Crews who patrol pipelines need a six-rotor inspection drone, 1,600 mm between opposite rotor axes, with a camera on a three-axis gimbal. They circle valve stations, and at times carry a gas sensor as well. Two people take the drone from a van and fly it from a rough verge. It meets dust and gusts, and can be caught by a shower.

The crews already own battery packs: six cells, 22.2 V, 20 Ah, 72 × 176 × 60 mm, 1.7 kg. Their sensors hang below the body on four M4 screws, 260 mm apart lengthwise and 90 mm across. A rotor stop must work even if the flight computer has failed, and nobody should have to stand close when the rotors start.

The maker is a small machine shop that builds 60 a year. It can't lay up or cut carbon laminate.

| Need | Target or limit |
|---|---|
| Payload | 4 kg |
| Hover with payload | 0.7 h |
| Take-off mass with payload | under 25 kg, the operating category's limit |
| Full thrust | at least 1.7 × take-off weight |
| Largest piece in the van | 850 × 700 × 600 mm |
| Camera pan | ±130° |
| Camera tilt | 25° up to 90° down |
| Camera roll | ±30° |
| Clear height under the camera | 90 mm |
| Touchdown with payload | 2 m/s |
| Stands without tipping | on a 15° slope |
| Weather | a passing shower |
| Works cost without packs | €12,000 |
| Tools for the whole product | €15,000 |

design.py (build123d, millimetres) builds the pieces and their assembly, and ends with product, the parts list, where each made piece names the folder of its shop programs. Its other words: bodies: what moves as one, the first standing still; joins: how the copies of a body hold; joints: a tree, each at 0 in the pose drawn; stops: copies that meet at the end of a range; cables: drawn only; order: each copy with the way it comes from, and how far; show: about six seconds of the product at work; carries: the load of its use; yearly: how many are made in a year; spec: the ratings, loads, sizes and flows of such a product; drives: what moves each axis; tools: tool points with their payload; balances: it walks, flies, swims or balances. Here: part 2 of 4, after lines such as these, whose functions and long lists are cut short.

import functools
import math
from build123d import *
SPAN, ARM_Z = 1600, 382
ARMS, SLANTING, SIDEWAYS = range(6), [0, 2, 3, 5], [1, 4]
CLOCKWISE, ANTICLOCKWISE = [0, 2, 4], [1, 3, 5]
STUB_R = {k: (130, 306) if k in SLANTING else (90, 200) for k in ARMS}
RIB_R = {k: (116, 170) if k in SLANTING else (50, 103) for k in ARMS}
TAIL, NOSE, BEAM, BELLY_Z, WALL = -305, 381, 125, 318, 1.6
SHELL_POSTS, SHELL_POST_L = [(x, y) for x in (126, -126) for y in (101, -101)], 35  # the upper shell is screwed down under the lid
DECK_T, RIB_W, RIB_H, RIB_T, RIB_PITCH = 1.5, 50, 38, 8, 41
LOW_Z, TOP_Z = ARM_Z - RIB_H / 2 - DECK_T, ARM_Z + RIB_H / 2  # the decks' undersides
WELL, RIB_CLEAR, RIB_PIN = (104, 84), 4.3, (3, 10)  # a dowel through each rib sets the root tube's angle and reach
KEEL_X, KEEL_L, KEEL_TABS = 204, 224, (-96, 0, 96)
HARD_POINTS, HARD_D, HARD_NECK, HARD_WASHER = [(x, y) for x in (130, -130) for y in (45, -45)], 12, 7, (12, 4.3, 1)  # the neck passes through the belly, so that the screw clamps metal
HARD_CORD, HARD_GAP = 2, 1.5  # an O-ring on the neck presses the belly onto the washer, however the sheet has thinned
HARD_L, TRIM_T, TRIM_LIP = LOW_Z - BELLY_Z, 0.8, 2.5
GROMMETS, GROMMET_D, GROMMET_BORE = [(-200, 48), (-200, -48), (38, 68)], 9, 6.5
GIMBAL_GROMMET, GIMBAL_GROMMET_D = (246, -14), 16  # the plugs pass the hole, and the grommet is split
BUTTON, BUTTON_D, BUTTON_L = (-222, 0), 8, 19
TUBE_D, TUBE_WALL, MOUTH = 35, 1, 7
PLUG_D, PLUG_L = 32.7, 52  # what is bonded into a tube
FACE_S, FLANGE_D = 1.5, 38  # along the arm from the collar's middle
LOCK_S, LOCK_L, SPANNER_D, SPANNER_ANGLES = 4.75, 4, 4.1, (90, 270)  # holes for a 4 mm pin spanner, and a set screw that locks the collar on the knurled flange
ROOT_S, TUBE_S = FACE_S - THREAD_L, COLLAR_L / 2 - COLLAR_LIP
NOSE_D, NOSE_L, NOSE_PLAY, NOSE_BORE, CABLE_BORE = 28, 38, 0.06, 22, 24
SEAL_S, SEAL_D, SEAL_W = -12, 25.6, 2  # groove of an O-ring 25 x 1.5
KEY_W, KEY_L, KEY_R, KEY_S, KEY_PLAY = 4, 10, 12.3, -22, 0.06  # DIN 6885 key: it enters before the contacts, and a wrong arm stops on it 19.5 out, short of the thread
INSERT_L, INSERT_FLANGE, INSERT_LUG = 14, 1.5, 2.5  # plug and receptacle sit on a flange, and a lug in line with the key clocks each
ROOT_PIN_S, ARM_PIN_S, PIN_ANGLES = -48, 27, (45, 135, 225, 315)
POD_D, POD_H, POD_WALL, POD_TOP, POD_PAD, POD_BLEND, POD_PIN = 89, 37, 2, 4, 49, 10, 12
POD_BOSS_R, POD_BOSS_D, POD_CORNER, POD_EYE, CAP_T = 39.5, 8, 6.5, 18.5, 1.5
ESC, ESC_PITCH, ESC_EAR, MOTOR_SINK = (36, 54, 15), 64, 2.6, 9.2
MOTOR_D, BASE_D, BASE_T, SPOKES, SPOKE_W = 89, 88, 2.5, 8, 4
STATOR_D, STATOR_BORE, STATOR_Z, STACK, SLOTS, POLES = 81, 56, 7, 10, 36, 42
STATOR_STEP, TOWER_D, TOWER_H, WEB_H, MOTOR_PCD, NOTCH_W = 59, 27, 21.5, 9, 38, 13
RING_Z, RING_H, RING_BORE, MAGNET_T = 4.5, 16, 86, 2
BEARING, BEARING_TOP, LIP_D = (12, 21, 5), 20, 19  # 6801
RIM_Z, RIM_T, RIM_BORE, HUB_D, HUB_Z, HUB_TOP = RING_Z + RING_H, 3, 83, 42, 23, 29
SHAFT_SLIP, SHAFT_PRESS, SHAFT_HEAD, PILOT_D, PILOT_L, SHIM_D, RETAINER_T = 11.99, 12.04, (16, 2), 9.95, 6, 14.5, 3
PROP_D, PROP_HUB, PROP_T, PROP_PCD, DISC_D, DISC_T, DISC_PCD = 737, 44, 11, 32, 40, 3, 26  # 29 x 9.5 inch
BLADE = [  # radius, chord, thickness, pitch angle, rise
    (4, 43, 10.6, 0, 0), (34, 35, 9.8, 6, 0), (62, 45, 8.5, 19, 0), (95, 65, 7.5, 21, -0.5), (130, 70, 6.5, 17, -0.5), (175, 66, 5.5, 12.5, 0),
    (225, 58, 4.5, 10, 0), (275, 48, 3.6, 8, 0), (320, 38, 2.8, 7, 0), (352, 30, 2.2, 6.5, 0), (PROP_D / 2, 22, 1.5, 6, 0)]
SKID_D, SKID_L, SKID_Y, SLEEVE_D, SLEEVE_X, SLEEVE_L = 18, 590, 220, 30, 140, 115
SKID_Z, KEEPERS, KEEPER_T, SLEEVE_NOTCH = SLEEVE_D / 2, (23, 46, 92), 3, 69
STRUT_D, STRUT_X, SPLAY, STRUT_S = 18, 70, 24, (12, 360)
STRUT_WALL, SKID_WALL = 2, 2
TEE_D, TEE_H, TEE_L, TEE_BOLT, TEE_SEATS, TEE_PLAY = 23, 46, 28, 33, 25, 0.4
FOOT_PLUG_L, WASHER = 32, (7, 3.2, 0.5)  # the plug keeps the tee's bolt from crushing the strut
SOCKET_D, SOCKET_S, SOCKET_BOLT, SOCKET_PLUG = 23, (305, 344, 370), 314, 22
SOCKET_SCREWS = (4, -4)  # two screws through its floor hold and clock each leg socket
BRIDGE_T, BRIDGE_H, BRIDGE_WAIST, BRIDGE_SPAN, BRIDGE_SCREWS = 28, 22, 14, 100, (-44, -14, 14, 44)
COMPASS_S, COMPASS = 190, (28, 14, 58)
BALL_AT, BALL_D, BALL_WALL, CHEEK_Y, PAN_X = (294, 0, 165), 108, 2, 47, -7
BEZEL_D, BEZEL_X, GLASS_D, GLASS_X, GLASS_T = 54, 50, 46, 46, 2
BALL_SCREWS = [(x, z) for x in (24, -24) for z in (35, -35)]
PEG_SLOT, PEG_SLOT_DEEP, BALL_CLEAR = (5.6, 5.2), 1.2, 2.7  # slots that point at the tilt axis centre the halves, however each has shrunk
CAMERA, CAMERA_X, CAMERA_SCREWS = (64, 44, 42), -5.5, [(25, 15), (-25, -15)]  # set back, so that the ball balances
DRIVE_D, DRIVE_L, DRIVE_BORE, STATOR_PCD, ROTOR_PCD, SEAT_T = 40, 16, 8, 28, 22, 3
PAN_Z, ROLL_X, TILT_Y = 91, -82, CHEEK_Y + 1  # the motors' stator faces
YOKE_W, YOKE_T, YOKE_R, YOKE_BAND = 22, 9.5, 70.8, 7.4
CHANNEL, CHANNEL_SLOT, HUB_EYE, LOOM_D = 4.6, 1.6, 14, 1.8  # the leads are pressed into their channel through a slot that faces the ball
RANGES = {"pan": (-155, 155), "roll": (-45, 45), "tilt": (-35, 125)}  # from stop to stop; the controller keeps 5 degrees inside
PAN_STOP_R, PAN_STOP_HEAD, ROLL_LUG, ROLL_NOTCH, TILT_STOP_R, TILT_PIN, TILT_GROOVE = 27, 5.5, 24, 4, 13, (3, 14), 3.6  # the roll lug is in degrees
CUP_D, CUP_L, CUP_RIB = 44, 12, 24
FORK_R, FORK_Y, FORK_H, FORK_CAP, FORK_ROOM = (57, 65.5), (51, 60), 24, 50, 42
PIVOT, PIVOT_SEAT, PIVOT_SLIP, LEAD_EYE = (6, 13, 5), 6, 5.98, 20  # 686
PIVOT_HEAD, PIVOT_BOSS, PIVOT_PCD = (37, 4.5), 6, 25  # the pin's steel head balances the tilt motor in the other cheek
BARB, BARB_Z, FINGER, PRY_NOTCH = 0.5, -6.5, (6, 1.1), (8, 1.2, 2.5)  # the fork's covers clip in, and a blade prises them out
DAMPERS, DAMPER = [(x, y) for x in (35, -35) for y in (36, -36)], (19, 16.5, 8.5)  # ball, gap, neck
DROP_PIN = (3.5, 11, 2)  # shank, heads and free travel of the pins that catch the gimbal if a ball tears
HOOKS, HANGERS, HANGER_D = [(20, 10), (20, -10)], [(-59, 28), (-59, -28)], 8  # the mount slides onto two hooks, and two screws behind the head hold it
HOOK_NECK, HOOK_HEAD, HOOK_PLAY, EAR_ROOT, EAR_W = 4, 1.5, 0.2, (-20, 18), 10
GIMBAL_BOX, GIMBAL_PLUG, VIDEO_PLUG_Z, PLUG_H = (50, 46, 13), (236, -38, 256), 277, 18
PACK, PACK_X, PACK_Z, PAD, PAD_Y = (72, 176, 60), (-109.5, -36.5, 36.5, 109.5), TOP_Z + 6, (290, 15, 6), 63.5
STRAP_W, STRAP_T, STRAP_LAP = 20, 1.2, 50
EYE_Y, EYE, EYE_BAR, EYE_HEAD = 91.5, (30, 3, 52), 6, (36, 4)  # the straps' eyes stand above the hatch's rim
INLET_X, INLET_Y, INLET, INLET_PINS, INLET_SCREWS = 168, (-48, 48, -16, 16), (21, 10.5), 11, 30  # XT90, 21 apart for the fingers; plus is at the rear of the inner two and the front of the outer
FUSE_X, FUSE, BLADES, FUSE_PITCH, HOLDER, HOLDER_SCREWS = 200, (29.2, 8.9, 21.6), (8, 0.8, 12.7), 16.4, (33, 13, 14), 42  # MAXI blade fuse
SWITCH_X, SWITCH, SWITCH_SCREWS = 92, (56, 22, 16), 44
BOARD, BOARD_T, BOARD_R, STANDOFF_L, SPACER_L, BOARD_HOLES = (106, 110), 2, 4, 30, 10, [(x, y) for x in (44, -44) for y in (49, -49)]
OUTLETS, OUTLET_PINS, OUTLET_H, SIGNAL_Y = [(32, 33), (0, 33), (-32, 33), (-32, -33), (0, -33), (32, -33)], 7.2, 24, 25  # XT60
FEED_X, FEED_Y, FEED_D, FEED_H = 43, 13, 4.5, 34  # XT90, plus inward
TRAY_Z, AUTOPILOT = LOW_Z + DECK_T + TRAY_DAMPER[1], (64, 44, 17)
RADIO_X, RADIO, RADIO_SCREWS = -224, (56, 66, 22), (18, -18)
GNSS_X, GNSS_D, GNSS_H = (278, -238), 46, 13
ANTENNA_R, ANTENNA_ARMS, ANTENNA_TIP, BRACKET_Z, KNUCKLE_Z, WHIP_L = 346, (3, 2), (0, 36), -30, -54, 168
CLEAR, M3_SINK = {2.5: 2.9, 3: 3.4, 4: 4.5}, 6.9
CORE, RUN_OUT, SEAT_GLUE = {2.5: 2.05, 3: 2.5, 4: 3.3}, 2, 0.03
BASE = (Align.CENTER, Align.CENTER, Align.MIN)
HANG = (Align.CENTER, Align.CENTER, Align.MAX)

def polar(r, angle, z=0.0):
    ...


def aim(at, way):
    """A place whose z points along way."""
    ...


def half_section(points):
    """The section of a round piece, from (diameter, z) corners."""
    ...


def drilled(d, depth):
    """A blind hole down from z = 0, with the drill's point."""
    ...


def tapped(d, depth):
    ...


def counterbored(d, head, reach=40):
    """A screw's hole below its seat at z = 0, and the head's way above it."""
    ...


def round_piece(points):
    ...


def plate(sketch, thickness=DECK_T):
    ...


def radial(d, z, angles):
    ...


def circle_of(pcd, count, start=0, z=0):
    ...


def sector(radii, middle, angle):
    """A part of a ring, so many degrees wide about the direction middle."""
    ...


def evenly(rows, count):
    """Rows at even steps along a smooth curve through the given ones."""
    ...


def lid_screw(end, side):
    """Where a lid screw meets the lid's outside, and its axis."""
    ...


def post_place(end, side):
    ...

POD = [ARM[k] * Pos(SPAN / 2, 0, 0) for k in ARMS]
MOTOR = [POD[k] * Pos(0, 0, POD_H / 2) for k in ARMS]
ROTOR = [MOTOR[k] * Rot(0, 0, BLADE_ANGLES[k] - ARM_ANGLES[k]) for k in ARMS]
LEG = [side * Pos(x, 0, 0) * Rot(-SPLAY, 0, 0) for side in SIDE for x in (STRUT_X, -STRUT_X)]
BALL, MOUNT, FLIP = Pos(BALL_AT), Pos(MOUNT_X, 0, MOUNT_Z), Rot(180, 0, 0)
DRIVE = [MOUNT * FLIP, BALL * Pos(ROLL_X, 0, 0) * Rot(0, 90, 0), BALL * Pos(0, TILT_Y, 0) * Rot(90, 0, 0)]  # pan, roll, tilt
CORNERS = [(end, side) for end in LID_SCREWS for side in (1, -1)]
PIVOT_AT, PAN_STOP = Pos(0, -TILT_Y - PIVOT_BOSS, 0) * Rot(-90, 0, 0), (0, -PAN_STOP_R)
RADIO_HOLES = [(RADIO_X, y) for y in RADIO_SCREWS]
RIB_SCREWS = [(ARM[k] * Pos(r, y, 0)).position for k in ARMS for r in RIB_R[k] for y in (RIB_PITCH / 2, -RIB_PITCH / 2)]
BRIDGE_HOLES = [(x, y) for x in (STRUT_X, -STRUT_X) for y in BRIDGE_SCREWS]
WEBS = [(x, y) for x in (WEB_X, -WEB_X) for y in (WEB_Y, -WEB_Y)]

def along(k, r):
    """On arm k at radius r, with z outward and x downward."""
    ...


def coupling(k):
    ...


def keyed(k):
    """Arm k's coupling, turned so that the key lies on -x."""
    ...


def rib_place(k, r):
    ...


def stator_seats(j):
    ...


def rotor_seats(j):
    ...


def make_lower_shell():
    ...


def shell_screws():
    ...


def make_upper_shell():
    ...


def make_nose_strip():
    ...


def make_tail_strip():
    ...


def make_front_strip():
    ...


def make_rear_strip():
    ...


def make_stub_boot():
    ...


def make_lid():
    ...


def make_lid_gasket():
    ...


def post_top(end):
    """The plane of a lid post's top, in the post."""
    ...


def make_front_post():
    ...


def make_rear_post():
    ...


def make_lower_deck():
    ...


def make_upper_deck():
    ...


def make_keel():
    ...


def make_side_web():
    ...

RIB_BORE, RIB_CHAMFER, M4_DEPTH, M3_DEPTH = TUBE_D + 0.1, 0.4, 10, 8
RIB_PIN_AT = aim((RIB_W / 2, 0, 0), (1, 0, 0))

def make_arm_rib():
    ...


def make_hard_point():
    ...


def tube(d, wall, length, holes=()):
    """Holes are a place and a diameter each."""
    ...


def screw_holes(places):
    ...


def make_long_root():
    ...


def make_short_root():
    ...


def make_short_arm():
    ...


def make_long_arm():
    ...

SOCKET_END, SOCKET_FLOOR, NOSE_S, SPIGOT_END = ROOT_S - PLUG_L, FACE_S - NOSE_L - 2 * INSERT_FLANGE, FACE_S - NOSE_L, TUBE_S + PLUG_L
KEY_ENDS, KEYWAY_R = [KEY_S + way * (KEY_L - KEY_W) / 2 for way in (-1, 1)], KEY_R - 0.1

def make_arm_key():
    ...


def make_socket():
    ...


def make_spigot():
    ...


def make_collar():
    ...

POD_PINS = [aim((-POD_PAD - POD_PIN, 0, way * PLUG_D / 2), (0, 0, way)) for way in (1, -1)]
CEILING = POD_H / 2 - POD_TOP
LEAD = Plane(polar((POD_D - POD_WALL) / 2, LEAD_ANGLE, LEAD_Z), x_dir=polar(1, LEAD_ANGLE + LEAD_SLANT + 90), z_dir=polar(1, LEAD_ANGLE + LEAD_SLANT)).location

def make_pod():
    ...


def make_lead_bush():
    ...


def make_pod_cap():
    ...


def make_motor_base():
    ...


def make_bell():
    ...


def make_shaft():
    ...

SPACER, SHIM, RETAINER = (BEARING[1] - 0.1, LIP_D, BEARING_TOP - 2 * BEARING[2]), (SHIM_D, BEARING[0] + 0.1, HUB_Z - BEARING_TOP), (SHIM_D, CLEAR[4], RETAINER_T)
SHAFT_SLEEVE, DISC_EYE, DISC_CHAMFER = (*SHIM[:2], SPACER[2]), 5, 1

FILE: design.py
def ring(d, bore, length):
    return round_piece([(bore, 0), (d, 0), (d, length), (bore, length)])


def make_bearing_spacer():
    return ring(*SPACER)


def make_shaft_sleeve():  # paired with the bearing spacer to 0.01 in length
    return ring(*SHAFT_SLEEVE)


def make_shim():
    return ring(*SHIM)


def make_retainer():
    with BuildPart() as piece:
        Cylinder(RETAINER[0] / 2, RETAINER_T, align=BASE)
        with Locations((0, 0, RETAINER_T)):
            CounterSinkHole(RETAINER[1] / 2, MOTOR_SINK / 2, RETAINER_T, 90)
    return piece.part


def make_clamp_disc():
    with BuildPart() as piece:
        Cylinder(DISC_D / 2, DISC_T, align=BASE)
        chamfer(piece.edges().sort_by(Axis.Z)[-1], DISC_CHAMFER)
        Hole(DISC_EYE / 2)
        with PolarLocations(PROP_PCD / 2, 4, 45):
            Hole(CLEAR[3] / 2)
        with PolarLocations(DISC_PCD / 2, 4):
            Hole(CORE[3] / 2)
    return piece.part


TOOTH_W, YOKE_D, SHOE_T = 2.4, 61, 1


def make_stator_core():
    with BuildPart() as piece:
        with BuildSketch(Plane.XY.offset(STATOR_Z)):
            Circle(YOKE_D / 2)
            with PolarLocations(STATOR_D / 2 - SHOE_T, SLOTS):
                Rectangle(12, TOOTH_W, align=(Align.MAX, Align.CENTER))
                Rectangle(SHOE_T - 0.1, 5.4, align=(Align.MIN, Align.CENTER))
            Circle(STATOR_BORE / 2, mode=Mode.SUBTRACT)
        extrude(amount=STACK)
    return piece.part


def make_winding():
    with BuildPart() as coil:
        with BuildSketch(Plane.YZ.offset(YOKE_D / 2 + 1.5)):
            with Locations((0, STATOR_Z + STACK / 2)):
                RectangleRounded(5.2, STACK + 5.6, 2)
                Rectangle(TOOTH_W, STACK, mode=Mode.SUBTRACT)
        extrude(amount=7.2)
    with BuildPart() as piece:
        with PolarLocations(0, SLOTS):
            add(coil.part)
        revolve(half_section([(YOKE_D + 4, 4), (YOKE_D + 9, 4), (YOKE_D + 9, 6), (YOKE_D + 4, 6)]), Axis.Z)  # the coils' links
        with Locations((YOKE_D / 2 + 3.25, 0, 0.3)):
            Box(4, NOTCH_W - 2.5, 4.2, align=BASE)  # lead block
    return piece.part


def make_magnet_ring():
    with BuildPart() as piece:
        revolve(half_section([(RING_BORE, RING_Z), (MOTOR_D, RING_Z), (MOTOR_D, RIM_Z), (RING_BORE, RIM_Z)]), Axis.Z)
        with BuildSketch(Plane.XY.offset(STATOR_Z - 0.5)):
            with PolarLocations(RING_BORE / 2 - MAGNET_T, POLES):
                Rectangle(MAGNET_T + 0.3, 5, align=(Align.MIN, Align.CENTER))
        extrude(amount=STACK + 1)
    return piece.part


def blade_sections(hand):
    """Aerofoils of the blade on +x; hand 1 turns anticlockwise."""
    sections = []
    for r, chord, thick, pitch, rise in evenly(BLADE, 18):
        foil = min(1, (r - BLADE[0][0]) / 80)  # an oval at the hub, an aerofoil further out
        points = []
        for k in range(14):
            turn = 2 * math.pi * k / 14
            u = (1 - math.cos(turn)) / 2
            height = thick / 2 * math.sin(turn) * (1 + foil * 0.55 * math.cos(turn)) + foil * 0.16 * chord * u * (1 - u) - foil * 0.02 * chord
            p = Vector(0, (0.5 - 0.1 * foil - u) * chord, height).rotate(Axis.X, pitch)
            points.append(Vector(r, hand * p.Y, PROP_T / 2 + rise + p.Z))
        sections.append(Wire([Edge.make_spline(points, periodic=True, parameters=list(range(15)))]))
    return sections


def propeller(hand):
    blade = Solid.make_loft(blade_sections(hand))
    with BuildPart() as piece:
        Cylinder(PROP_HUB / 2, PROP_T, align=BASE)
        fillet(piece.edges().filter_by(GeomType.CIRCLE), 1.5)
        with PolarLocations(0, 2):
            add(blade)
        Hole(5)
        with PolarLocations(PROP_PCD / 2, 4, 45):
            Hole(1.6)
    return piece.part


def make_esc():
    with BuildPart() as piece:
        with BuildSketch():
            RectangleRounded(*ESC[:2], 4)
        extrude(amount=-ESC[2])
        with BuildSketch():
            SlotCenterToCenter(ESC_PITCH, 8, rotation=90)
        extrude(amount=-ESC_EAR)
        with Locations((0, 0, -ESC[2])), GridLocations(0, 6, 1, 8):
            Box(ESC[0], 3, 6, mode=Mode.SUBTRACT)  # cooling ribs
        with GridLocations(0, ESC_PITCH, 1, 2):
            Hole(CLEAR[3] / 2)
    return piece.part


CORES = [((4, 3.6), 3.5), ((4, -3.6), 3.5), ((-5, 0), 2)]  # plus, minus, signal pair
CONTACTS = [*((spot, d, 10) for spot, d in CORES[:2]), ((-5, 1.2), 1, 10), ((-5, -1.2), 1, 10), ((-2, 7), 3, 13)]  # the last is the guide post, which leads


def make_arm_plug():
    with BuildPart() as piece:
        revolve(half_section([(0, -1), (CABLE_BORE, -1), (CABLE_BORE, 0), (NOSE_BORE - 0.1, 0), (NOSE_BORE - 0.1, INSERT_L), (0, INSERT_L)]), Axis.Z)
        Box(KEYWAY_R - 0.4, KEY_W, INSERT_LUG, align=(Align.MAX, Align.CENTER, Align.MIN))
        for spot, d, length in CONTACTS:
            with Locations(spot):
                Cylinder(d / 2, length, align=HANG)
    return piece.part


def make_arm_receptacle():
    with BuildPart() as piece:
        Cylinder(NOSE_D / 2 - 0.6, INSERT_FLANGE, align=HANG)
        Cylinder(CABLE_BORE / 2 - 0.05, INSERT_L, align=HANG)
        Box(NOSE_D / 2 - 0.8, KEY_W, INSERT_FLANGE + INSERT_LUG, align=(Align.MAX, Align.CENTER, Align.MAX))
        for spot, d, length in CONTACTS:
            with Locations(spot):
                Cylinder(d / 2, length, align=HANG, mode=Mode.SUBTRACT)
    return piece.part


# ---- Landing gear pieces
def bridge_axis(s, out=0.0, way=1):
    """A point of the leg bridge's side view, s along a strut and out to its outer side."""
    p = (LEG[0] * Pos(0, -out, s)).position
    return -way * p.Y, p.Z - LOW_Z


def bridge_outline():
    tan = math.tan(math.radians(SPLAY))
    (xi, yi), (xo, yo) = (bridge_axis(SOCKET_S[1], way * BRIDGE_T / 2) for way in (-1, 1))
    half = [(xi + (yi + BRIDGE_H) * tan, -BRIDGE_H), (xi, yi), (xo, yo), (xo + yo * tan, 0)]
    with BuildSketch() as sketch:
        Polygon(*half, *[(-x, y) for x, y in half[::-1]], align=None)
        fillet([v for v in sketch.vertices() if abs(v.Y + BRIDGE_H) < 0.01], 8)
    return sketch.sketch


BRIDGE_BORES = [aim((*bridge_axis(SOCKET_S[1], 0, way), 0), polar(1, -90 + way * SPLAY)) for way in (1, -1)]
BRIDGE_DEEP = SOCKET_S[2] - SOCKET_S[1]
BRIDGE_FLOOR_TAPS = [aim(Vector(*bridge_axis(SOCKET_S[2], 0, way), z), polar(1, -90 + way * SPLAY)) for way in (1, -1) for z in SOCKET_SCREWS]
BRIDGE_TAPS = [aim((x, 0, 0), (0, 1, 0)) for x in BRIDGE_SCREWS]


def make_leg_bridge():
    outline = bridge_outline()
    with BuildPart() as piece:
        extrude(outline, BRIDGE_T / 2, both=True)
        with Locations(*[(0, 0, way * (BRIDGE_WAIST + BRIDGE_T) / 2) for way in (1, -1)]):
            Box(BRIDGE_SPAN, 4 * BRIDGE_H, BRIDGE_T, mode=Mode.SUBTRACT)
        with Locations(*BRIDGE_BORES):
            add(round_piece([(0, -BRIDGE_DEEP), (SOCKET_PLUG, -BRIDGE_DEEP), (SOCKET_PLUG, -RIB_CHAMFER), (SOCKET_PLUG + 2 * RIB_CHAMFER, 0), (0, 0)]), mode=Mode.SUBTRACT)
        with Locations(*BRIDGE_FLOOR_TAPS):
            Cylinder(1.5, BRIDGE_H, align=HANG, mode=Mode.SUBTRACT)
        with Locations(*BRIDGE_TAPS):
            add(tapped(4, M4_DEPTH), mode=Mode.SUBTRACT)
    return piece.part


LEG_SOCKET_TOP = [(SOCKET_PLUG - 1.6, SOCKET_S[2]), (SOCKET_PLUG - 0.06, SOCKET_S[2] - 0.8), (SOCKET_PLUG - 0.06, SOCKET_S[1] - 0.5), (SOCKET_D, SOCKET_S[1] - 1)]
LEG_SOCKET_MOUTH = [(SOCKET_D - 1, SOCKET_S[0]), (SOCKET_D, SOCKET_S[0] + 0.5)]
LEG_SOCKET_BORE = [(STRUT_D + 1.1, SOCKET_S[0]), (STRUT_D + 0.15, SOCKET_S[0] + 0.5), (STRUT_D + 0.15, STRUT_S[1]), (0, STRUT_S[1])]
STRUT_HOLES = screw_holes(radial(STRUT_D, TEE_BOLT - STRUT_S[0], (90, 270)) + radial(STRUT_D, SOCKET_BOLT - STRUT_S[0], (0, 180)))


def make_leg_socket():
    with BuildPart() as piece:
        revolve(half_section([*LEG_SOCKET_TOP, *LEG_SOCKET_MOUTH[::-1], *LEG_SOCKET_BORE, (0, SOCKET_S[2])]), Axis.Z)
        with Locations(*radial(0, SOCKET_BOLT, [0]), *[Pos(x, 0, SOCKET_S[2]) for x in SOCKET_SCREWS]):
            Hole(1.6)
    return piece.part


def make_strut():
    return tube(STRUT_D, STRUT_WALL, STRUT_S[1] - STRUT_S[0], STRUT_HOLES)


def make_skid():
    return tube(SKID_D, SKID_WALL, SKID_L)


def make_tee():
    with BuildPart() as piece:
        Cylinder(TEE_D / 2, TEE_H, align=BASE)
        Cylinder(TEE_D / 2 + 1.3, TEE_L, rotation=(0, 90, 0))
        with Locations(*radial(0, TEE_BOLT, [90])):
            Cylinder(WASHER[0] / 2, TEE_SEATS)  # flat seats for bolt and nut
        revolve(half_section([(0, STRUT_S[0]), (STRUT_D + TEE_PLAY, STRUT_S[0]), (STRUT_D + TEE_PLAY, TEE_H - 0.5), (STRUT_D + 1.4, TEE_H), (0, TEE_H)]), Axis.Z, mode=Mode.SUBTRACT)
        Cylinder((SKID_D + TEE_PLAY) / 2, TEE_L, rotation=(0, 90, 0), mode=Mode.SUBTRACT)
        with Locations(*radial(0, TEE_BOLT, [90])):
            Hole(CLEAR[3] / 2)
    return piece.part


def make_strut_plug():
    with BuildPart() as piece:
        Cylinder((STRUT_D - TEE_PLAY) / 2 - STRUT_WALL, FOOT_PLUG_L, align=BASE)
        chamfer(piece.edges().sort_by(Axis.Z)[-1], 1)
        with Locations(*radial(0, TEE_BOLT - STRUT_S[0], [90])):
            Hole(2)
    return piece.part


SLEEVE_BORE, GROOVE_D = SKID_D - 0.4, SLEEVE_D - 2 * KEEPER_T


def sleeve_outline():
    points = [(SLEEVE_D - 2, 0), (SLEEVE_D, 1)]
    for z in sorted([*KEEPERS, SLEEVE_NOTCH]):
        half, root = (KEEPER_T / 2 + 0.2, GROOVE_D) if z in KEEPERS else (1, SLEEVE_D - 4)
        points += [(SLEEVE_D, z - half - 0.8), (root, z - half), (root, z + half), (SLEEVE_D, z + half + 0.8)]
    return [*points, (SLEEVE_D, SLEEVE_L - 1), (SLEEVE_D - 2, SLEEVE_L)]


def make_sleeve():
    return round_piece([(SLEEVE_BORE, 0), *sleeve_outline(), (SLEEVE_BORE, SLEEVE_L)])


def make_skid_plug():
    bore = SKID_D - 2 * SKID_WALL + 0.5
    return round_piece([(0, 2), (SKID_D - 2, 2), (SKID_D, 1), (SKID_D, 0), (bore, 0), (bore, -9), (bore - 1.5, -10), (bore - 3, -10), (bore - 3, 0), (0, 0)])


def make_compass():
    with BuildPart() as piece:
        with Locations((0, STRUT_D / 2 + COMPASS[1] / 2 - 4, 0)):
            Box(*COMPASS)
        fillet(piece.edges(), 3)
        Cylinder(STRUT_D / 2, COMPASS[2], mode=Mode.SUBTRACT)
    return piece.part


def make_cable_tie():
    with BuildPart() as piece:
        with BuildSketch() as bundle:
            Circle(STRUT_D / 2)
            with Locations((0, STRUT_D / 2 + COMPASS[1] / 2 - 4)):
                RectangleRounded(*COMPASS[:2], 3)
            offset(amount=1)
            offset(bundle.sketch, amount=-1, mode=Mode.SUBTRACT)
            with Locations((-COMPASS[0] / 2 - 2.5, STRUT_D / 2 + 3)):
                Rectangle(4, 5)
        extrude(amount=2, both=True)
    return piece.part


# ---- Gimbal pieces
def mount_sketch(upper):
    reach = Vector(*DAMPERS[0])
    with BuildSketch() as sketch:
        RectangleRounded(GIMBAL_BOX[0] + 6, 2 * PAN_STOP_R + 10, 6)
        for x, y in DAMPERS[:2]:
            SlotCenterToCenter(2 * reach.length, DAMPER[0], rotation=math.degrees(math.atan2(y, x)))
        if upper:
            for end in HANGERS:
                root = Vector(EAR_ROOT[0], math.copysign(EAR_ROOT[1], end[1]))
                SlotCenterPoint((root + Vector(end)) / 2, end, EAR_W)
            for x, y in HOOKS:
                SlotCenterPoint((x + HANGER_D, y), (x, y), HOOK_NECK + 2 * HOOK_PLAY, mode=Mode.SUBTRACT)
        else:
            with PolarLocations(STATOR_PCD / 2, 3):
                Circle(CLEAR[2.5] / 2, mode=Mode.SUBTRACT)
        with Locations(*DAMPERS):
            Circle(DAMPER[2] / 2, mode=Mode.SUBTRACT)
        Circle(14 if upper else LEAD_EYE / 2, mode=Mode.SUBTRACT)
        with Locations(*HANGERS if upper else [PAN_STOP]):
            Circle(CLEAR[3] / 2, mode=Mode.SUBTRACT)
    return sketch.sketch


def make_upper_mount():
    return plate(mount_sketch(True))


def make_lower_mount():
    return plate(mount_sketch(False))


def in_ball(places):
    return [BALL.inverse() * p for p in places]


def yoke_corners():
    """The pan arm's middle line, in x and z: where it leaves the pan motor, meets the roll motor's cup, and turns down behind it."""
    back = ROLL_X - YOKE_T / 2
    return [(PAN_X, math.sqrt(YOKE_R ** 2 - PAN_X ** 2)), (-math.sqrt(YOKE_R ** 2 - CUP_RIB ** 2), CUP_RIB), (back, CUP_RIB), (back, 0)]


def yoke_band(thickness):
    corners = yoke_corners()
    with BuildSketch(Plane.XZ) as sketch:
        with BuildLine() as way:
            RadiusArc(*corners[:2], -YOKE_R)
            Polyline(*corners[1:])
            fillet([v for v in way.vertices() if abs(v.Y - CUP_RIB) < 0.01], 6)
        trace(line_width=thickness)
    return sketch.sketch


def yoke_inside():
    """What lies between the pan arm's middle line and the ball's centre."""
    corners = yoke_corners()
    with BuildSketch(Plane.XZ) as sketch:
        with BuildLine():
            RadiusArc(*corners[:2], -YOKE_R)
            Polyline(*corners[1:], (PAN_X, 0), corners[0])
        make_face()
    return sketch.sketch


def make_pan_arm():
    band, channel, slot = yoke_band(YOKE_BAND), yoke_band(CHANNEL), yoke_inside()
    pan, roll = in_ball([DRIVE[0] * Pos(0, 0, DRIVE_L), DRIVE[1] * FLIP])
    dead = 360 - 2 * RANGES["pan"][1] - 2 * math.degrees(math.asin(PAN_STOP_HEAD / 2 / PAN_STOP_R))
    finger = pan * Pos(0, 0, YOKE_T - 2) * sector((DRIVE_D / 2 - 2, PAN_STOP_R + PAN_STOP_HEAD / 2), -90, dead)  # it meets a screw's head under the mount
    notch = roll * Pos(0, 0, -CUP_L) * sector((DRIVE_D / 2, CUP_D), 0, 2 * RANGES["roll"][1] + ROLL_LUG)  # the fork's lug swings in it
    with BuildPart() as piece:
        extrude(band, YOKE_W / 2, both=True)
        fillet([e for e in piece.edges() if abs(e.center().Y) > YOKE_W / 2 - 0.1 and e.center().Z > 1 and e.center().X < PAN_X - 2], 2)
        extrude(finger, DRIVE_L + YOKE_T - 2.6, dir=(0, 0, 1))
        for hub, d, length, eye, deep in ((pan, DRIVE_D, 0, HUB_EYE, YOKE_T + 1), (roll, CUP_D, CUP_L, LEAD_EYE, YOKE_T - 1.5)):
            with Locations(hub):
                add(round_piece([(0, -length), (d, -length), (d, YOKE_T - 2), (d - 4, YOKE_T), (0, YOKE_T)]))
                Cylinder(DRIVE_D / 2 + 0.6, 2 * DRIVE_L, align=HANG, mode=Mode.SUBTRACT)
                Cylinder(eye / 2, deep, align=BASE, mode=Mode.SUBTRACT)
        extrude(notch, ROLL_NOTCH, dir=(-1, 0, 0), mode=Mode.SUBTRACT)
        extrude(channel, CHANNEL / 2, both=True, mode=Mode.SUBTRACT)
        extrude(slot, CHANNEL_SLOT / 2, both=True, mode=Mode.SUBTRACT)
        with Locations(*in_ball(rotor_seats(0) + [p * Pos(0, 0, SEAT_T) for p in stator_seats(1)])):
            add(counterbored(CLEAR[2.5], 5.2, YOKE_T), mode=Mode.SUBTRACT)
    return piece.part


def fork_plan(radii, widths):
    with BuildSketch() as sketch:
        Circle(radii[1])
        Rectangle(2 * radii[1], 2 * widths[1], align=(Align.MAX, Align.CENTER), mode=Mode.INTERSECT)
        with BuildSketch(mode=Mode.SUBTRACT):
            Circle(radii[0])
            Rectangle(2 * radii[0], 2 * widths[0], mode=Mode.INTERSECT)
        fillet([v for v in sketch.vertices() if v.X < -1], 25)
    return sketch.sketch


FORK_CAPS = [aim((0, way * TILT_Y, 0), (0, way, 0)) for way in (1, -1)]
CAP_L = FORK_Y[1] - TILT_Y + 0.5
PIVOT_SCREWS, TILT_STOP = circle_of(PIVOT_PCD, 2, 90), Pos(-TILT_STOP_R, 0, 0)
PIVOT_L = PIVOT_BOSS + TILT_Y - CHEEK_Y + PIVOT_SEAT + 0.5
PIVOT_OUTLINE = [(PIVOT_SLIP - 1, PIVOT_L), (PIVOT_SLIP, PIVOT_L - 0.5), (PIVOT_SLIP, 0), (PIVOT_HEAD[0], 0), (PIVOT_HEAD[0], -PIVOT_HEAD[1])]


def make_fork():
    walls = [(sizes[1] - sizes[0] - CHANNEL) / 2 for sizes in (FORK_R, FORK_Y)]
    left, (hub,) = Pos(0, FORK_Y[1]) * Rectangle(200, 2 * FORK_Y[1]), in_ball([DRIVE[1] * Pos(0, 0, DRIVE_L)])
    band = fork_plan(FORK_R, FORK_Y)
    channel = fork_plan((FORK_R[0] + walls[0], FORK_R[1] - walls[0]), (FORK_Y[0] + walls[1], FORK_Y[1] - walls[1])) & left
    slot = fork_plan((FORK_R[0] - SEAT_T, sum(FORK_R) / 2), (TILT_Y - 1, sum(FORK_Y) / 2)) & left
    lug, root = (hub * Pos(0, 0, YOKE_T / 2) * sector((DRIVE_D / 2 + gap, CUP_D / 2 + 1), 0, ROLL_LUG) for gap in (0.6, -1))  # the roll stop
    with BuildPart() as piece:
        extrude(band, FORK_H / 2, both=True)
        fillet([e for e in piece.edges() if abs(e.center().Z) > FORK_H / 2 - 0.1 and e.center().X < -1], 3)
        with Locations(hub):
            Cylinder(DRIVE_D / 2, YOKE_T + 0.5, align=BASE)
            Cylinder(HUB_EYE / 2, YOKE_T + 1, align=BASE, mode=Mode.SUBTRACT)
        extrude(root, YOKE_T / 2, dir=(-1, 0, 0))
        extrude(lug, YOKE_T / 2 + DRIVE_L - CUP_L + ROLL_NOTCH - 0.5, dir=(-1, 0, 0))
        with Locations(*FORK_CAPS):
            Cylinder(FORK_CAP / 2, CAP_L, align=BASE)
            with Locations((0, 0, SEAT_T)):
                Cylinder(FORK_ROOM / 2, CAP_L, align=BASE, mode=Mode.SUBTRACT)
            with Locations((0, 0, CAP_L + BARB_Z)):
                add(round_piece([(0, 1.5 * BARB), (FORK_ROOM, 1.5 * BARB), (FORK_ROOM + 3 * BARB, 0), (FORK_ROOM + 3 * BARB, -1.2), (FORK_ROOM, -2.2), (0, -2.2)]), mode=Mode.SUBTRACT)
        with Locations(*[(0, way * (TILT_Y + CAP_L), -FORK_CAP / 2) for way in (1, -1)]):
            Box(PRY_NOTCH[0], 2 * PRY_NOTCH[1], 2 * PRY_NOTCH[2], mode=Mode.SUBTRACT)
        with Locations(FORK_CAPS[0]):
            Cylinder(LEAD_EYE / 2, SEAT_T, align=BASE, mode=Mode.SUBTRACT)
        with Locations(PIVOT_AT):
            Cylinder(PIVOT_HEAD[0] / 2, PIVOT_BOSS, align=BASE)
            Cylinder(PIVOT[0] / 2 + SEAT_GLUE / 2, PIVOT_BOSS, align=BASE, mode=Mode.SUBTRACT)
            with Locations(TILT_STOP):
                Cylinder(CLEAR[3] / 2, PIVOT_BOSS, align=BASE, mode=Mode.SUBTRACT)
            with Locations(*PIVOT_SCREWS):
                Cylinder(2, PIVOT_BOSS - 1.2, align=BASE, mode=Mode.SUBTRACT)
        extrude(channel, CHANNEL / 2, both=True, mode=Mode.SUBTRACT)
        extrude(slot, CHANNEL_SLOT / 2, both=True, mode=Mode.SUBTRACT)
        with Locations(*in_ball(rotor_seats(1) + [p * Pos(0, 0, SEAT_T) for p in stator_seats(2)])):
            add(counterbored(CLEAR[2.5], 5.2, YOKE_T), mode=Mode.SUBTRACT)
    return piece.part


def make_fork_cover():
    d, tip = FORK_ROOM - 0.4, BARB_Z - 2.2
    with BuildPart() as piece:
        revolve(half_section([(d, 0), (d, BARB_Z + BARB + 0.2), (FORK_ROOM + 2 * BARB, BARB_Z), (FORK_ROOM + 2 * BARB, BARB_Z - 0.4), (d - 0.4, tip), (d - 2 * FINGER[1], tip), (d - 2 * FINGER[1], 0)]), Axis.Z)
        with BuildSketch():
            with PolarLocations(0, 2, 45, 180):
                Rectangle(FORK_CAP, FINGER[0])
        extrude(amount=tip, mode=Mode.INTERSECT)
        revolve(half_section([(0, 2), (FORK_CAP - 6, 2), (FORK_CAP, 0.9), (FORK_CAP, 0), (0, 0)]), Axis.Z)
    return piece.part


def make_pivot_pin():  # it slips into the bearing, so that no force goes through the balls
    with BuildPart() as piece:
        revolve(half_section([(0, PIVOT_L), *PIVOT_OUTLINE, (0, -PIVOT_HEAD[1])]), Axis.Z)
        with Locations(TILT_STOP):
            Hole((TILT_PIN[0] + SEAT_GLUE) / 2)
        with Locations(*[p * Pos(0, 0, -PIVOT_HEAD[1]) * FLIP for p in PIVOT_SCREWS]):
            CounterSinkHole(CLEAR[3] / 2, M3_SINK / 2, PIVOT_HEAD[1], 90)
    return piece.part


TO_SIDE, TO_FRONT = Rot(-90, 0, 0), Rot(0, 90, 0) * Rot(0, 0, 90)  # z to +y, z to +x
CAMERA_TAPS = [Pos(x, CAMERA[1] / 2, z) * TO_SIDE for x, z in CAMERA_SCREWS]
CAMERA_SEATS = [Pos(CAMERA_X, 0, 0) * place for place in CAMERA_TAPS]


def ball_solid(wall):
    with BuildPart() as piece:
        with BuildSketch(Plane.YZ):
            Circle(BALL_D / 2 - wall)
            Rectangle(2 * (CHEEK_Y - wall), BALL_D, align=(Align.CENTER, Align.MAX), mode=Mode.INTERSECT)
        revolve(axis=Axis.Y)
    return piece.part


def ball_room(side):
    """The room in the camera ball, less a half's bosses."""
    inside = ball_solid(BALL_WALL)
    with BuildPart() as room:
        add(inside)
        with Locations(*[Pos(x, 0, z) * TO_SIDE for x, z in BALL_SCREWS]):
            Cylinder(3.8, BALL_D, mode=Mode.SUBTRACT)
        if side > 0:
            with Locations(*CAMERA_SEATS):
                Cylinder(4.3, BALL_D, align=BASE, mode=Mode.SUBTRACT)
            with Locations(Pos(0, TILT_Y - DRIVE_L - SEAT_T, 0) * TO_SIDE):
                Cylinder(DRIVE_D / 2 + 3.2, BALL_D, align=BASE, mode=Mode.SUBTRACT)
        else:
            with Locations(Pos(0, PIVOT[2] + 3 - CHEEK_Y, 0) * TO_SIDE):
                Cylinder(TILT_STOP_R + TILT_GROOVE, BALL_D, align=HANG, mode=Mode.SUBTRACT)
    return room.part


def ball_half(side):
    """A half of the camera ball with its bezel."""
    outside, inside = ball_solid(0), ball_room(side)
    with BuildPart() as piece:
        add(outside)
        add(inside, mode=Mode.SUBTRACT)
        add(TO_FRONT * round_piece([(0, GLASS_X - 3), (BEZEL_D, GLASS_X - 3), (BEZEL_D, BEZEL_X - 1), (BEZEL_D - 2, BEZEL_X), (0, BEZEL_X)]))
        groove = [(GLASS_D - 4, GLASS_X - 0.2), (GLASS_D + 0.4, GLASS_X - 0.2), (GLASS_D + 0.4, GLASS_X + GLASS_T + 0.2), (GLASS_D - 4, GLASS_X + GLASS_T + 0.2)]
        add(TO_FRONT * round_piece([(0, GLASS_X - 6), (GLASS_D - 4, GLASS_X - 6), *groove, (GLASS_D - 4, BALL_D), (0, BALL_D)]), mode=Mode.SUBTRACT)
        Box(2 * BALL_D, BALL_D, 2 * BALL_D, align=(Align.CENTER, Align.MIN if side > 0 else Align.MAX, Align.CENTER), mode=Mode.INTERSECT)
    return piece.part

def make_ball_motor_half():
    half = ball_half(1)
    with BuildPart() as piece:
        add(half)
        with Locations(Pos(0, TILT_Y - DRIVE_L, 0) * TO_SIDE):
            Cylinder(DRIVE_D / 2 + 1, DRIVE_L, align=BASE, mode=Mode.SUBTRACT)
            Cylinder(DRIVE_BORE / 2 + 1, 3 * SEAT_T, mode=Mode.SUBTRACT)
        with Locations(*in_ball(rotor_seats(2))):
            Cylinder(CLEAR[2.5] / 2, 2 * SEAT_T + 1, mode=Mode.SUBTRACT)
        with Locations(*[seat * Pos(0, 0, SEAT_T) for seat in CAMERA_SEATS]):
            add(counterbored(CLEAR[2.5], 5.2), mode=Mode.SUBTRACT)
        with Locations(*[Pos(x, 0, z) * TO_SIDE for x, z in BALL_SCREWS]):
            Cylinder(0.88, 9, align=BASE, mode=Mode.SUBTRACT)
        with BuildSketch(Plane.XZ):
            for x, z in BALL_SCREWS:
                with Locations((x, z)):
                    SlotOverall(*PEG_SLOT, rotation=math.degrees(math.atan2(z, x)))  # locates the other half
        extrude(amount=-PEG_SLOT_DEEP, mode=Mode.SUBTRACT)
    return piece.part


def tilt_groove():
    """The way of the stop pin in the ball's cheek"""
    (up, down), spare = RANGES["tilt"], math.degrees((TILT_GROOVE - TILT_PIN[0]) / 2 / TILT_STOP_R)
    with BuildSketch() as sketch:
        with BuildLine():
            way = CenterArc((0, 0), TILT_STOP_R, 180 - down + spare, down - up - 2 * spare)
        SlotArc(way, TILT_GROOVE)
    return sketch.sketch


def make_ball_bearing_half():
    half, groove = ball_half(-1), Pos(0, -CHEEK_Y, 0) * TO_SIDE * tilt_groove()
    with BuildPart() as piece:
        add(half)
        extrude(groove, TILT_GROOVE, dir=(0, 1, 0), mode=Mode.SUBTRACT)
        with Locations(Pos(0, -CHEEK_Y, 0) * TO_SIDE):
            with Locations(FLIP):
                add(drilled(PIVOT[1] + SEAT_GLUE, PIVOT_SEAT), mode=Mode.SUBTRACT)
            Cylinder(PIVOT[1] / 2 - 1, 4 * PIVOT[2], mode=Mode.SUBTRACT)
        with Locations(*[Pos(x, 0, z) * TO_SIDE for x, z in BALL_SCREWS]):
            Cylinder(2.4, 1, align=BASE)
            with Locations(FLIP * Pos(0, 0, 2.4)):
                add(counterbored(BALL_CLEAR, 4.8), mode=Mode.SUBTRACT)
    return piece.part


def make_drive_stator():
    with BuildPart() as piece:
        revolve(half_section([(14, 0), (DRIVE_D - 1, 0), (DRIVE_D, 0.5), (DRIVE_D, 4), (34, 4), (34, 12), (14, 12)]), Axis.Z)
        with PolarLocations(STATOR_PCD / 2, 3):
            Cylinder(1.25, 5, align=BASE, mode=Mode.SUBTRACT)
    return piece.part


def make_drive_rotor():
    with BuildPart() as piece:
        revolve(half_section([(DRIVE_BORE, 0.5), (13.9, 0.5), (13.9, 12.1), (35, 12.1), (35, 4.5), (DRIVE_D, 4.5), (DRIVE_D, DRIVE_L - 0.5), (DRIVE_D - 1, DRIVE_L), (DRIVE_BORE, DRIVE_L)]), Axis.Z)
        with Locations(*circle_of(ROTOR_PCD, 3, z=DRIVE_L)):
            Cylinder(1.25, 3.6, align=HANG, mode=Mode.SUBTRACT)
    return piece.part


def make_camera():
    with BuildPart() as piece:
        Box(*CAMERA)
        fillet(piece.edges().filter_by(Axis.X), 3)
        add(TO_FRONT * round_piece([(0, 30), (38, 30), (38, GLASS_X - 2), (33, GLASS_X - 2), (28, GLASS_X - 5), (0, GLASS_X - 3)]))
        with Locations(*CAMERA_TAPS):
            Cylinder(1.25, 4, align=HANG, mode=Mode.SUBTRACT)
    return piece.part


# ---- Bought electrics and standard parts
def case(size, corner=4, edge=1):
    with BuildPart() as piece:
        with BuildSketch():
            RectangleRounded(*size[:2], corner)
        extrude(amount=size[2])
        chamfer(piece.faces().sort_by(Axis.Z)[-1].edges(), edge)
    return piece.part


def make_gimbal_controller():
    with BuildPart() as piece:
        add(case(GIMBAL_BOX))
        Cylinder(STATOR_PCD / 2 + 4, 3, align=BASE, mode=Mode.SUBTRACT)
    return piece.part


def make_autopilot():
    with BuildPart() as piece:
        add(case((*AUTOPILOT[:2], AUTOPILOT[2] - 4)))
        add(case((38, 38, AUTOPILOT[2]), 3))  # heated block of the inertial units
    return piece.part


def make_radio():
    with BuildPart() as piece:
        add(case(RADIO))
        with Locations((0, 0, RADIO[2])), GridLocations(0, 6, 1, 9):
            Box(RADIO[0], 3, 8, mode=Mode.SUBTRACT)
        with Locations(*[(0, y) for y in RADIO_SCREWS]):
            Cylinder(1.5, 8, align=BASE, mode=Mode.SUBTRACT)
    return piece.part


def make_gnss():
    return round_piece([(0, 0), (GNSS_D, 0), (GNSS_D, GNSS_H - 5), (GNSS_D - 10, GNSS_H), (0, GNSS_H)])


BOOT_X, BOOT = -24, (14, 16, 12)


def make_pack():
    with BuildPart() as piece:
        Box(*PACK, align=BASE)
        fillet(piece.edges(), 5)
        with Locations((BOOT_X, 0, PACK[2])):
            add(case(BOOT, 2))
    return piece.part


def make_strap():
    """Each end goes through an eye and is laid back over the pack, where hook and loop hold it."""
    top, side, bar, layer = PACK_Z + PACK[2] - TOP_Z + STRAP_T / 2, PACK[1] / 2 + STRAP_T / 2, EYE[2] - EYE_BAR - STRAP_T / 2, STRAP_T + 0.1
    outer = EYE_Y + (EYE[1] + STRAP_T) / 2
    with BuildPart() as piece:
        with BuildSketch(Plane.YZ):
            with BuildLine() as way:
                Polyline((0, top), (side, top), (side, bar), (outer, bar), (outer, EYE[2]), (side + layer, EYE[2] + 5), (side + layer, top + layer), (side - STRAP_LAP, top + layer))
                for (y, z), r in (((side, top), 5 + STRAP_T / 2), ((side + layer, top + layer), 5 + STRAP_T / 2 + layer)):
                    fillet(way.vertices().sort_by_distance((y, z))[0], r)
                fillet([v for v in way.vertices() if v.Y < EYE[2] + 6], 0.1 + STRAP_T / 2)
            trace(line_width=STRAP_T)
        extrude(amount=STRAP_W / 2, both=True)
        mirror(about=Plane.XZ)
    return piece.part


def make_inlet():
    with BuildPart() as piece:
        with BuildSketch():
            RectangleRounded(INLET_SCREWS + 8, INLET[1] + 2.5, 3)
            with GridLocations(INLET_SCREWS, 0, 2, 1):
                Circle(1.5, mode=Mode.SUBTRACT)
        extrude(amount=-4)
        with BuildSketch():
            RectangleRounded(*INLET, 1)
            Rectangle(INLET[0] - 2.4, INLET[1] - 2.4, mode=Mode.SUBTRACT)
        extrude(amount=12)
        with GridLocations(INLET_PINS, 0, 2, 1):
            Cylinder(2.5, 11, align=HANG)
    return piece.part


def make_fuse_holder():
    with BuildPart() as piece:
        with BuildSketch():
            RectangleRounded(HOLDER_SCREWS + 8, HOLDER[1] + 2.5, 3)
            with GridLocations(HOLDER_SCREWS, 0, 2, 1):
                Circle(1.5, mode=Mode.SUBTRACT)
        extrude(amount=-4)
        add(case(HOLDER, 1, 0.5))
        with GridLocations(FUSE_PITCH, 0, 2, 1):
            Cylinder(2.5, 11, align=HANG)
            with Locations((0, 0, 1)):
                Box(BLADES[0] - 0.04, BLADES[1] - 0.04, HOLDER[2], align=BASE, mode=Mode.SUBTRACT)
    return piece.part


def make_fuse():
    with BuildPart() as piece:
        add(case(FUSE, 1.5, 0.5))
        with GridLocations(FUSE_PITCH, 0, 2, 1):
            Box(*BLADES, align=HANG)
    return piece.part


def make_feed_socket():
    with BuildPart() as piece:
        add(case((*INLET[::-1], FEED_H), 2))
        with GridLocations(0, INLET_PINS, 1, 2):
            Cylinder(FEED_D / 2 - 0.1, BOARD_T + 1, align=HANG)
    return piece.part


def make_main_switch():
    with BuildPart() as piece:
        add(case(SWITCH, 2))
        with GridLocations(SWITCH_SCREWS, 0, 2, 1):
            Cylinder(1.5, 6, align=BASE, mode=Mode.SUBTRACT)
    return piece.part


def make_pack_plug():
    with BuildPart() as piece:
        add(case((*INLET, 16), 2))
        Box(INLET[0] - 2.36, INLET[1] - 2.36, 11, align=HANG)
    return piece.part


def make_outlet():
    with BuildPart() as piece:
        add(case((15.6, 8.1, OUTLET_H), 1.5, 0.6))
        with GridLocations(OUTLET_PINS, 0, 2, 1):
            Cylinder(2.15, BOARD_T + 1, align=HANG)
    return piece.part


def make_antenna_bracket():
    with BuildPart() as piece:
        with Locations((0, 0, BRACKET_Z)):
            add(case((17, 15, 16), 2, 0.3))
        with Locations((-3, 0, BRACKET_Z + 2)):
            Box(15, 8.4, 20, align=BASE, mode=Mode.SUBTRACT)
        Cylinder(TUBE_D / 2 + 0.1, 30, rotation=(0, 90, 0), mode=Mode.SUBTRACT)
        with Locations((0, 0, BRACKET_Z)):
            Hole(3.3)
    return piece.part


SMA_D, SMA_P = 6.35, 0.7  # SMA, 1/4-36


def make_antenna_jack():
    with BuildPart() as piece:
        Box(8, 8, 7, align=BASE)
        Cylinder(SMA_D / 2, 10, align=HANG)
        with Locations(Pos(0, 0, 3.2) * Rot(0, -90, 0)):
            Cylinder(2.8, 44, align=BASE)
    return piece.part


def make_antenna(tip):
    """The rod is set at the angle tip on its knuckle."""
    drop = BRACKET_Z - 2 - KNUCKLE_Z
    rod = round_piece([(0, 0), (8, -2), (12.5, -6), (12.5, -22), (13.5, -23), (13.5, -46), (11, -48), (6, 2 - WHIP_L), (4, -WHIP_L), (0, -WHIP_L)])
    with BuildPart() as piece:
        revolve(half_section([(SMA_D, 0), (9, 0), (9, -drop), (0, -drop), (0, -6.5), (SMA_D, -6.5)]), Axis.Z)
        with Locations(Pos(0, 0, -drop) * Rot(0, tip, 0)):
            Sphere(5.5)
            add(rod)
    return piece.part


def make_damper(ball, gap, neck):
    lip, t = neck + 3, DECK_T
    side = [(neck - 3, -2 * t), (lip - 1, -2 * t), (lip, -t), (neck, -t), (neck, 0), (lip, 0), (ball - 1, 0.25 * gap), (ball, 0.42 * gap)]
    return round_piece([*side, *[(d, gap - z) for d, z in side[::-1]]])


DROP_END = -2 * DECK_T - DROP_PIN[2]


def make_drop_pin():
    shank, head, top = *DROP_PIN[:2], DAMPER[1] + 2 * DECK_T
    return round_piece([(0, DROP_END - 3), (shank, DROP_END - 3), (shank, top), (head, top), (head - 1, top + 1.2), (0, top + 1.2)])


def make_drop_cap():
    shank, head = DROP_PIN[0] - 0.06, DROP_PIN[1]
    return round_piece([(shank, DROP_END), (head, DROP_END), (head, DROP_END - 1.2), (head - 4, DROP_END - 3), (shank, DROP_END - 3)])


def make_edge_trim():
    """A rubber channel round the lower deck's well, where the leads bend over."""
    with BuildPart() as piece:
        with BuildSketch(Plane.XY.offset(-TRIM_T)):
            RectangleRounded(*(size + 2 * TRIM_LIP for size in WELL), 8 + TRIM_LIP)
            RectangleRounded(*(size - 2 * TRIM_T for size in WELL), 8 - TRIM_T, mode=Mode.SUBTRACT)
        extrude(amount=DECK_T + 2 * TRIM_T)
        with BuildSketch(Plane.XY.offset(0.1)):
            Rectangle(2 * WELL[0], 2 * WELL[1])
            RectangleRounded(*WELL, 8, mode=Mode.SUBTRACT)
        extrude(amount=DECK_T - 0.2, mode=Mode.SUBTRACT)
    return piece.part


def make_blanking_plug():
    return round_piece([(0, -1.5), (GROMMET_D + 3, -1.5), (GROMMET_D + 3, 0), (GROMMET_D, 0), (GROMMET_D, WALL), (GROMMET_D + 2, WALL), (GROMMET_D - 1, WALL + 2), (0, WALL + 2)])


def make_cover_spacer():
    with BuildPart() as piece:
        add(hexagon(5.5, SPACER_L, 3))
        with Locations((0, 0, 7)):
            Cylinder(1.5, SPACER_L - 1, align=BASE)
    return piece.part


def make_grommet(d):
    return round_piece([(GROMMET_BORE, -1.5), (d + 3, -1.5), (d + 3, 0), (d, 0), (d, WALL), (d + 3, WALL), (d + 3, WALL + 1.5), (GROMMET_BORE, WALL + 1.5)])


def make_button():
    with BuildPart() as piece:
        revolve(half_section([(0, 2.5), (6, 2.5), (6, 1.5), (10.5, 1.5), (11.5, 0), (BUTTON_D, 0), (BUTTON_D, 4 - BUTTON_L), (0, 4 - BUTTON_L)]), Axis.Z)
        with Locations((0, 0, -BUTTON_L)), GridLocations(3, 0, 2, 1):
            Box(1.8, 0.6, 4, align=BASE)
    return piece.part


def hexagon(flats, height, bore):
    with BuildPart() as piece:
        with BuildSketch():
            RegularPolygon(flats / 2, 6, major_radius=False)
            Circle(bore / 2, mode=Mode.SUBTRACT)
        extrude(amount=height)
    return piece.part


def screw(kind, d, length):
    """ISO 7380 button, ISO 4762 cap, ISO 10642 countersunk, or a pan-head tapping screw."""
    head = {"button": [(1.9 * d, 0), (1.9 * d, 0.1 * d), (1.55 * d, 0.35 * d), (0.8 * d, 0.55 * d)], "cap": [(1.5 * d + 1, 0), (1.5 * d + 1, 0.9 * d), (1.5 * d + 0.5, d)],
            "sunk": [(2.24 * d, 0)], "tapping": [(1.9 * d, 0), (1.9 * d, 0.48 * d), (1.25 * d, 0.83 * d)]}[kind]
    top = head[-1][1]
    with BuildPart() as piece:
        revolve(half_section([(0, -length), (0.77 * d, -length), (d, 0.12 * d - length), (d, -0.62 * d if kind == "sunk" else 0), *head, (0, top)]), Axis.Z)
        with BuildSketch(Plane.XY.offset(top)):
            RegularPolygon(0.33 * d, 6, major_radius=False)
        extrude(amount=-0.35 * d, mode=Mode.SUBTRACT)
    return piece.part


def set_screw(d, length):
    with BuildPart() as piece:
        revolve(half_section([(0, -length), (0.77 * d, -length), (d, 0.12 * d - length), (d, 0), (0, 0)]), Axis.Z)
        with BuildSketch():
            RegularPolygon(0.25 * d, 6, major_radius=False)
        extrude(amount=-0.5 * d, mode=Mode.SUBTRACT)
    return piece.part


def bearing_rings(bore, d, width):
    split_d = round(bore + 0.32 * (d - bore), 1)
    return ring(split_d, bore, width), round_piece([(split_d + 0.1, 0), (d - 0.6, 0), (d, 0.3), (d, width - 0.3), (d - 0.6, width), (split_d + 0.1, width)])


def o_ring(bore, cord):
    with BuildPart() as piece:
        Torus((bore + cord) / 2, cord / 2)
    return piece.part


def dowel(d, length):
    return round_piece([(0, 0), (0.8 * d, 0), (d, 0.1 * d), (d, length - 0.1 * d), (0.8 * d, length), (0, length)])


if __name__ == "__main__":
    m4, m3, pin, m25 = screw("button", 4, 10), screw("button", 3, 8), screw("button", 3, 5), screw("button", 2.5, 6)
    m3_short, sunk, bolt, nut = screw("button", 3, 6), screw("sunk", 4, 12), screw("button", 3, 30), hexagon(5.5, 4, 3)
    (inner_ring, outer_ring), (pivot_inner, pivot_outer) = bearing_rings(*BEARING), bearing_rings(*PIVOT)
    bearings, upright, over = (0, BEARING_TOP - BEARING[2]), Rot(90, 0, 0), Pos(0, 0, 2 * ARM_Z) * FLIP
    insert, tapping = ring(4, 3, -4), screw("tapping", 2.9, 9.5)

    def copies(piece, places):
        return [place * piece for place in places]

    def spots(points, z, turn=Location()):
        return [Pos(x, y, z) * turn for x, y, *_ in map(tuple, points)]

    assembly = Compound(children=[
        Pos(0, 0, LOW_Z) * make_lower_deck(),  # Lower deck-1
        Pos(0, 0, TOP_Z) * make_upper_deck(),  # Upper deck-1
        Pos(KEEL_X, DECK_T / 2, ARM_Z) * upright * make_keel(),  # Keel-1
        *copies(make_side_web(), [Pos(x, y + DECK_T / 2, ARM_Z) * upright for x, y in WEBS]),  # Side web
        *copies(make_arm_rib(), [rib_place(k, r) for k in ARMS for r in RIB_R[k]]),  # Arm rib
        *copies(dowel(*RIB_PIN), [rib_place(k, r) * RIB_PIN_AT * FLIP for k in ARMS for r in RIB_R[k]]),  # Rib dowel
        *copies(m4, spots(RIB_SCREWS, LOW_Z, FLIP) + spots(RIB_SCREWS, TOP_Z + DECK_T)),  # Rib screw
        *copies(make_hard_point(), spots(HARD_POINTS, BELLY_Z)),  # Hard point
        *copies(o_ring(HARD_NECK, HARD_CORD), spots(HARD_POINTS, BELLY_Z + WALL + HARD_GAP / 2)),  # Hard point ring
        *copies(ring(*HARD_WASHER), spots(HARD_POINTS, BELLY_Z, FLIP)),  # Hard point washer
        *copies(m4, spots(HARD_POINTS, LOW_Z + DECK_T) + spots(HARD_POINTS, BELLY_Z - HARD_WASHER[2], FLIP)),  # Hard point screw
        Pos(0, 0, LOW_Z) * make_edge_trim(),  # Edge trim-1
        Location() * make_lower_shell(),  # Lower shell-1
        Location() * make_upper_shell(),  # Upper shell-1
        Location() * make_nose_strip(),  # Nose strip-1
        Location() * make_tail_strip(),  # Tail strip-1
        *copies(make_front_strip(), [Location(), over]),  # Front strip
        *copies(make_rear_strip(), [Location(), over]),  # Rear strip
        *copies(tapping, shell_screws()[4:]),  # Seam screw
        *copies(hexagon(5.5, SHELL_POST_L, 3), spots(SHELL_POSTS, TOP_Z + DECK_T)),  # Shell standoff
        *copies(m3, spots(SHELL_POSTS, TOP_Z, FLIP) + shell_screws()[:4]),  # Shell screw
        *copies(make_stub_boot(), [along(k, STUB_R[k][1]) for k in ARMS]),  # Stub boot
        Location() * make_lid(),  # Lid-1
        Location() * make_lid_gasket(),  # Lid gasket-1
        *copies(make_front_post(), [post_place(*corner) for corner in CORNERS[:2]]),  # Front post
        *copies(make_rear_post(), [post_place(*corner) for corner in CORNERS[2:]]),  # Rear post
        *copies(insert, [post_place(end, side) * post_top(end) for end, side in CORNERS]),  # Post insert
        *copies(tapping, [post_place(*corner) * Pos(0, 0, -DECK_T) * FLIP for corner in CORNERS]),  # Post screw
        *copies(m3_short, [aim(*lid_screw(*corner)) for corner in CORNERS]),  # Lid screw
        *copies(make_grommet(GROMMET_D), spots(GROMMETS, BELLY_Z) + spots(GROMMETS[:2], LOW_Z)),  # Grommet
        Pos(*GIMBAL_GROMMET, BELLY_Z) * make_grommet(GIMBAL_GROMMET_D),  # Gimbal grommet-1
        *copies(make_blanking_plug(), spots(RADIO_HOLES, BELLY_Z)),  # Blanking plug
        Pos(*BUTTON, BELLY_Z) * FLIP * make_button(),  # Arming button-1
        Pos(*BUTTON, BELLY_Z + WALL) * hexagon(10, 2.5, BUTTON_D),  # Button nut-1

        *copies(make_long_root(), [along(k, RIB_R[k][0] - MOUTH) for k in SLANTING]),  # Long root
        *copies(make_short_root(), [along(k, RIB_R[k][0] - MOUTH) for k in SIDEWAYS]),  # Short root
        *copies(make_socket(), [keyed(k) for k in ARMS]),  # Socket
        *copies(make_arm_key(), [keyed(k) for k in ARMS]),  # Arm key
        *copies(make_arm_receptacle(), [keyed(k) * Pos(0, 0, SOCKET_FLOOR + INSERT_FLANGE) for k in ARMS]),  # Arm receptacle
        *copies(pin, [coupling(k) * p for k in ARMS for p in radial(TUBE_D, ROOT_PIN_S, PIN_ANGLES)]),  # Socket screw
        *copies(make_spigot(), [keyed(k) for k in ARMS]),  # Spigot
        *copies(make_arm_plug(), [keyed(k) * Pos(0, 0, NOSE_S) for k in ARMS]),  # Arm plug
        *copies(o_ring(25, 1.5), [coupling(k) * Pos(0, 0, SEAL_S) for k in ARMS]),  # Arm seal
        *copies(make_collar(), [coupling(k) for k in ARMS]),  # Collar
        *copies(set_screw(3, LOCK_L), [coupling(k) * p for k in ARMS for p in radial(FLANGE_D + 2 * LOCK_L, LOCK_S, [0])]),  # Lock screw
        *copies(pin, [coupling(k) * p for k in ARMS for p in radial(TUBE_D, ARM_PIN_S, PIN_ANGLES)]),  # Spigot screw
        *copies(make_short_arm(), [coupling(k) * Pos(0, 0, TUBE_S) for k in SLANTING]),  # Short arm
        *copies(make_long_arm(), [coupling(k) * Pos(0, 0, TUBE_S) for k in SIDEWAYS]),  # Long arm
        *copies(make_pod(), POD),  # Pod
        *copies(pin, [pod * p * Pos(0, 0, (TUBE_D - PLUG_D) / 2) for pod in POD for p in POD_PINS]),  # Pod screw
        *copies(make_lead_bush(), [pod * LEAD for pod in POD]),  # Lead bush
        *copies(make_pod_cap(), [pod * Pos(0, 0, -POD_H / 2) for pod in POD]),  # Pod cap
        *copies(m3, [pod * p * FLIP for pod in POD for p in circle_of(2 * POD_BOSS_R, 3, z=-POD_H / 2 - CAP_T)]),  # Cap screw
        *copies(make_esc(), [pod * Pos(0, 0, CEILING) for pod in POD]),  # Speed controller
        *copies(m3_short, [pod * p * FLIP for pod in POD for p in circle_of(ESC_PITCH, 2, 90, CEILING - ESC_EAR)]),  # Controller screw

        *copies(make_motor_base(), MOTOR),  # Motor base
        *copies(sunk, [pod * p * FLIP for pod in POD for p in circle_of(MOTOR_PCD, 4, 45, CEILING + 0.12)]),  # Motor screw
        *copies(make_stator_core(), MOTOR),  # Stator core
        *copies(make_winding(), MOTOR),  # Winding
        *copies(outer_ring, [motor * Pos(0, 0, z) for motor in MOTOR for z in bearings]),  # Bearing outer
        *copies(inner_ring, [motor * Pos(0, 0, z) for motor in MOTOR for z in bearings]),  # Bearing inner
        *copies(make_bearing_spacer(), [motor * Pos(0, 0, BEARING[2]) for motor in MOTOR]),  # Bearing spacer
        *copies(make_shaft(), ROTOR),  # Shaft
        *copies(make_shaft_sleeve(), [rotor * Pos(0, 0, BEARING[2]) for rotor in ROTOR]),  # Shaft sleeve
        *copies(make_shim(), [rotor * Pos(0, 0, BEARING_TOP) for rotor in ROTOR]),  # Shim
        *copies(make_retainer(), [rotor * FLIP for rotor in ROTOR]),  # Retainer
        *copies(sunk, [rotor * Pos(0, 0, 0.12 - RETAINER_T) * FLIP for rotor in ROTOR]),  # Retainer screw
        *copies(make_bell(), ROTOR),  # Bell
        *copies(make_magnet_ring(), ROTOR),  # Magnet ring
        *copies(propeller(-1), [ROTOR[k] * Pos(0, 0, HUB_TOP) for k in CLOCKWISE]),  # Right propeller
        *copies(propeller(1), [ROTOR[k] * Pos(0, 0, HUB_TOP) for k in ANTICLOCKWISE]),  # Left propeller
        *copies(make_clamp_disc(), [rotor * Pos(0, 0, HUB_TOP + PROP_T) for rotor in ROTOR]),  # Clamp disc
        *copies(screw("cap", 3, 20), [rotor * p for rotor in ROTOR for p in circle_of(PROP_PCD, 4, 45, HUB_TOP + PROP_T + DISC_T)]),  # Propeller screw

        *copies(make_leg_bridge(), [Plane((x, 0, LOW_Z), x_dir=(0, 1, 0), z_dir=(1, 0, 0)).location for x in (STRUT_X, -STRUT_X)]),  # Leg bridge
        *copies(m4, spots(BRIDGE_HOLES, LOW_Z + DECK_T)),  # Bridge screw
        *copies(make_leg_socket(), LEG),  # Leg socket
        *copies(screw("cap", 3, 16), [leg * Pos(x, 0, STRUT_S[1]) * FLIP for leg in LEG for x in SOCKET_SCREWS]),  # Leg socket screw
        *copies(make_strut(), [leg * Pos(0, 0, STRUT_S[0]) for leg in LEG]),  # Strut
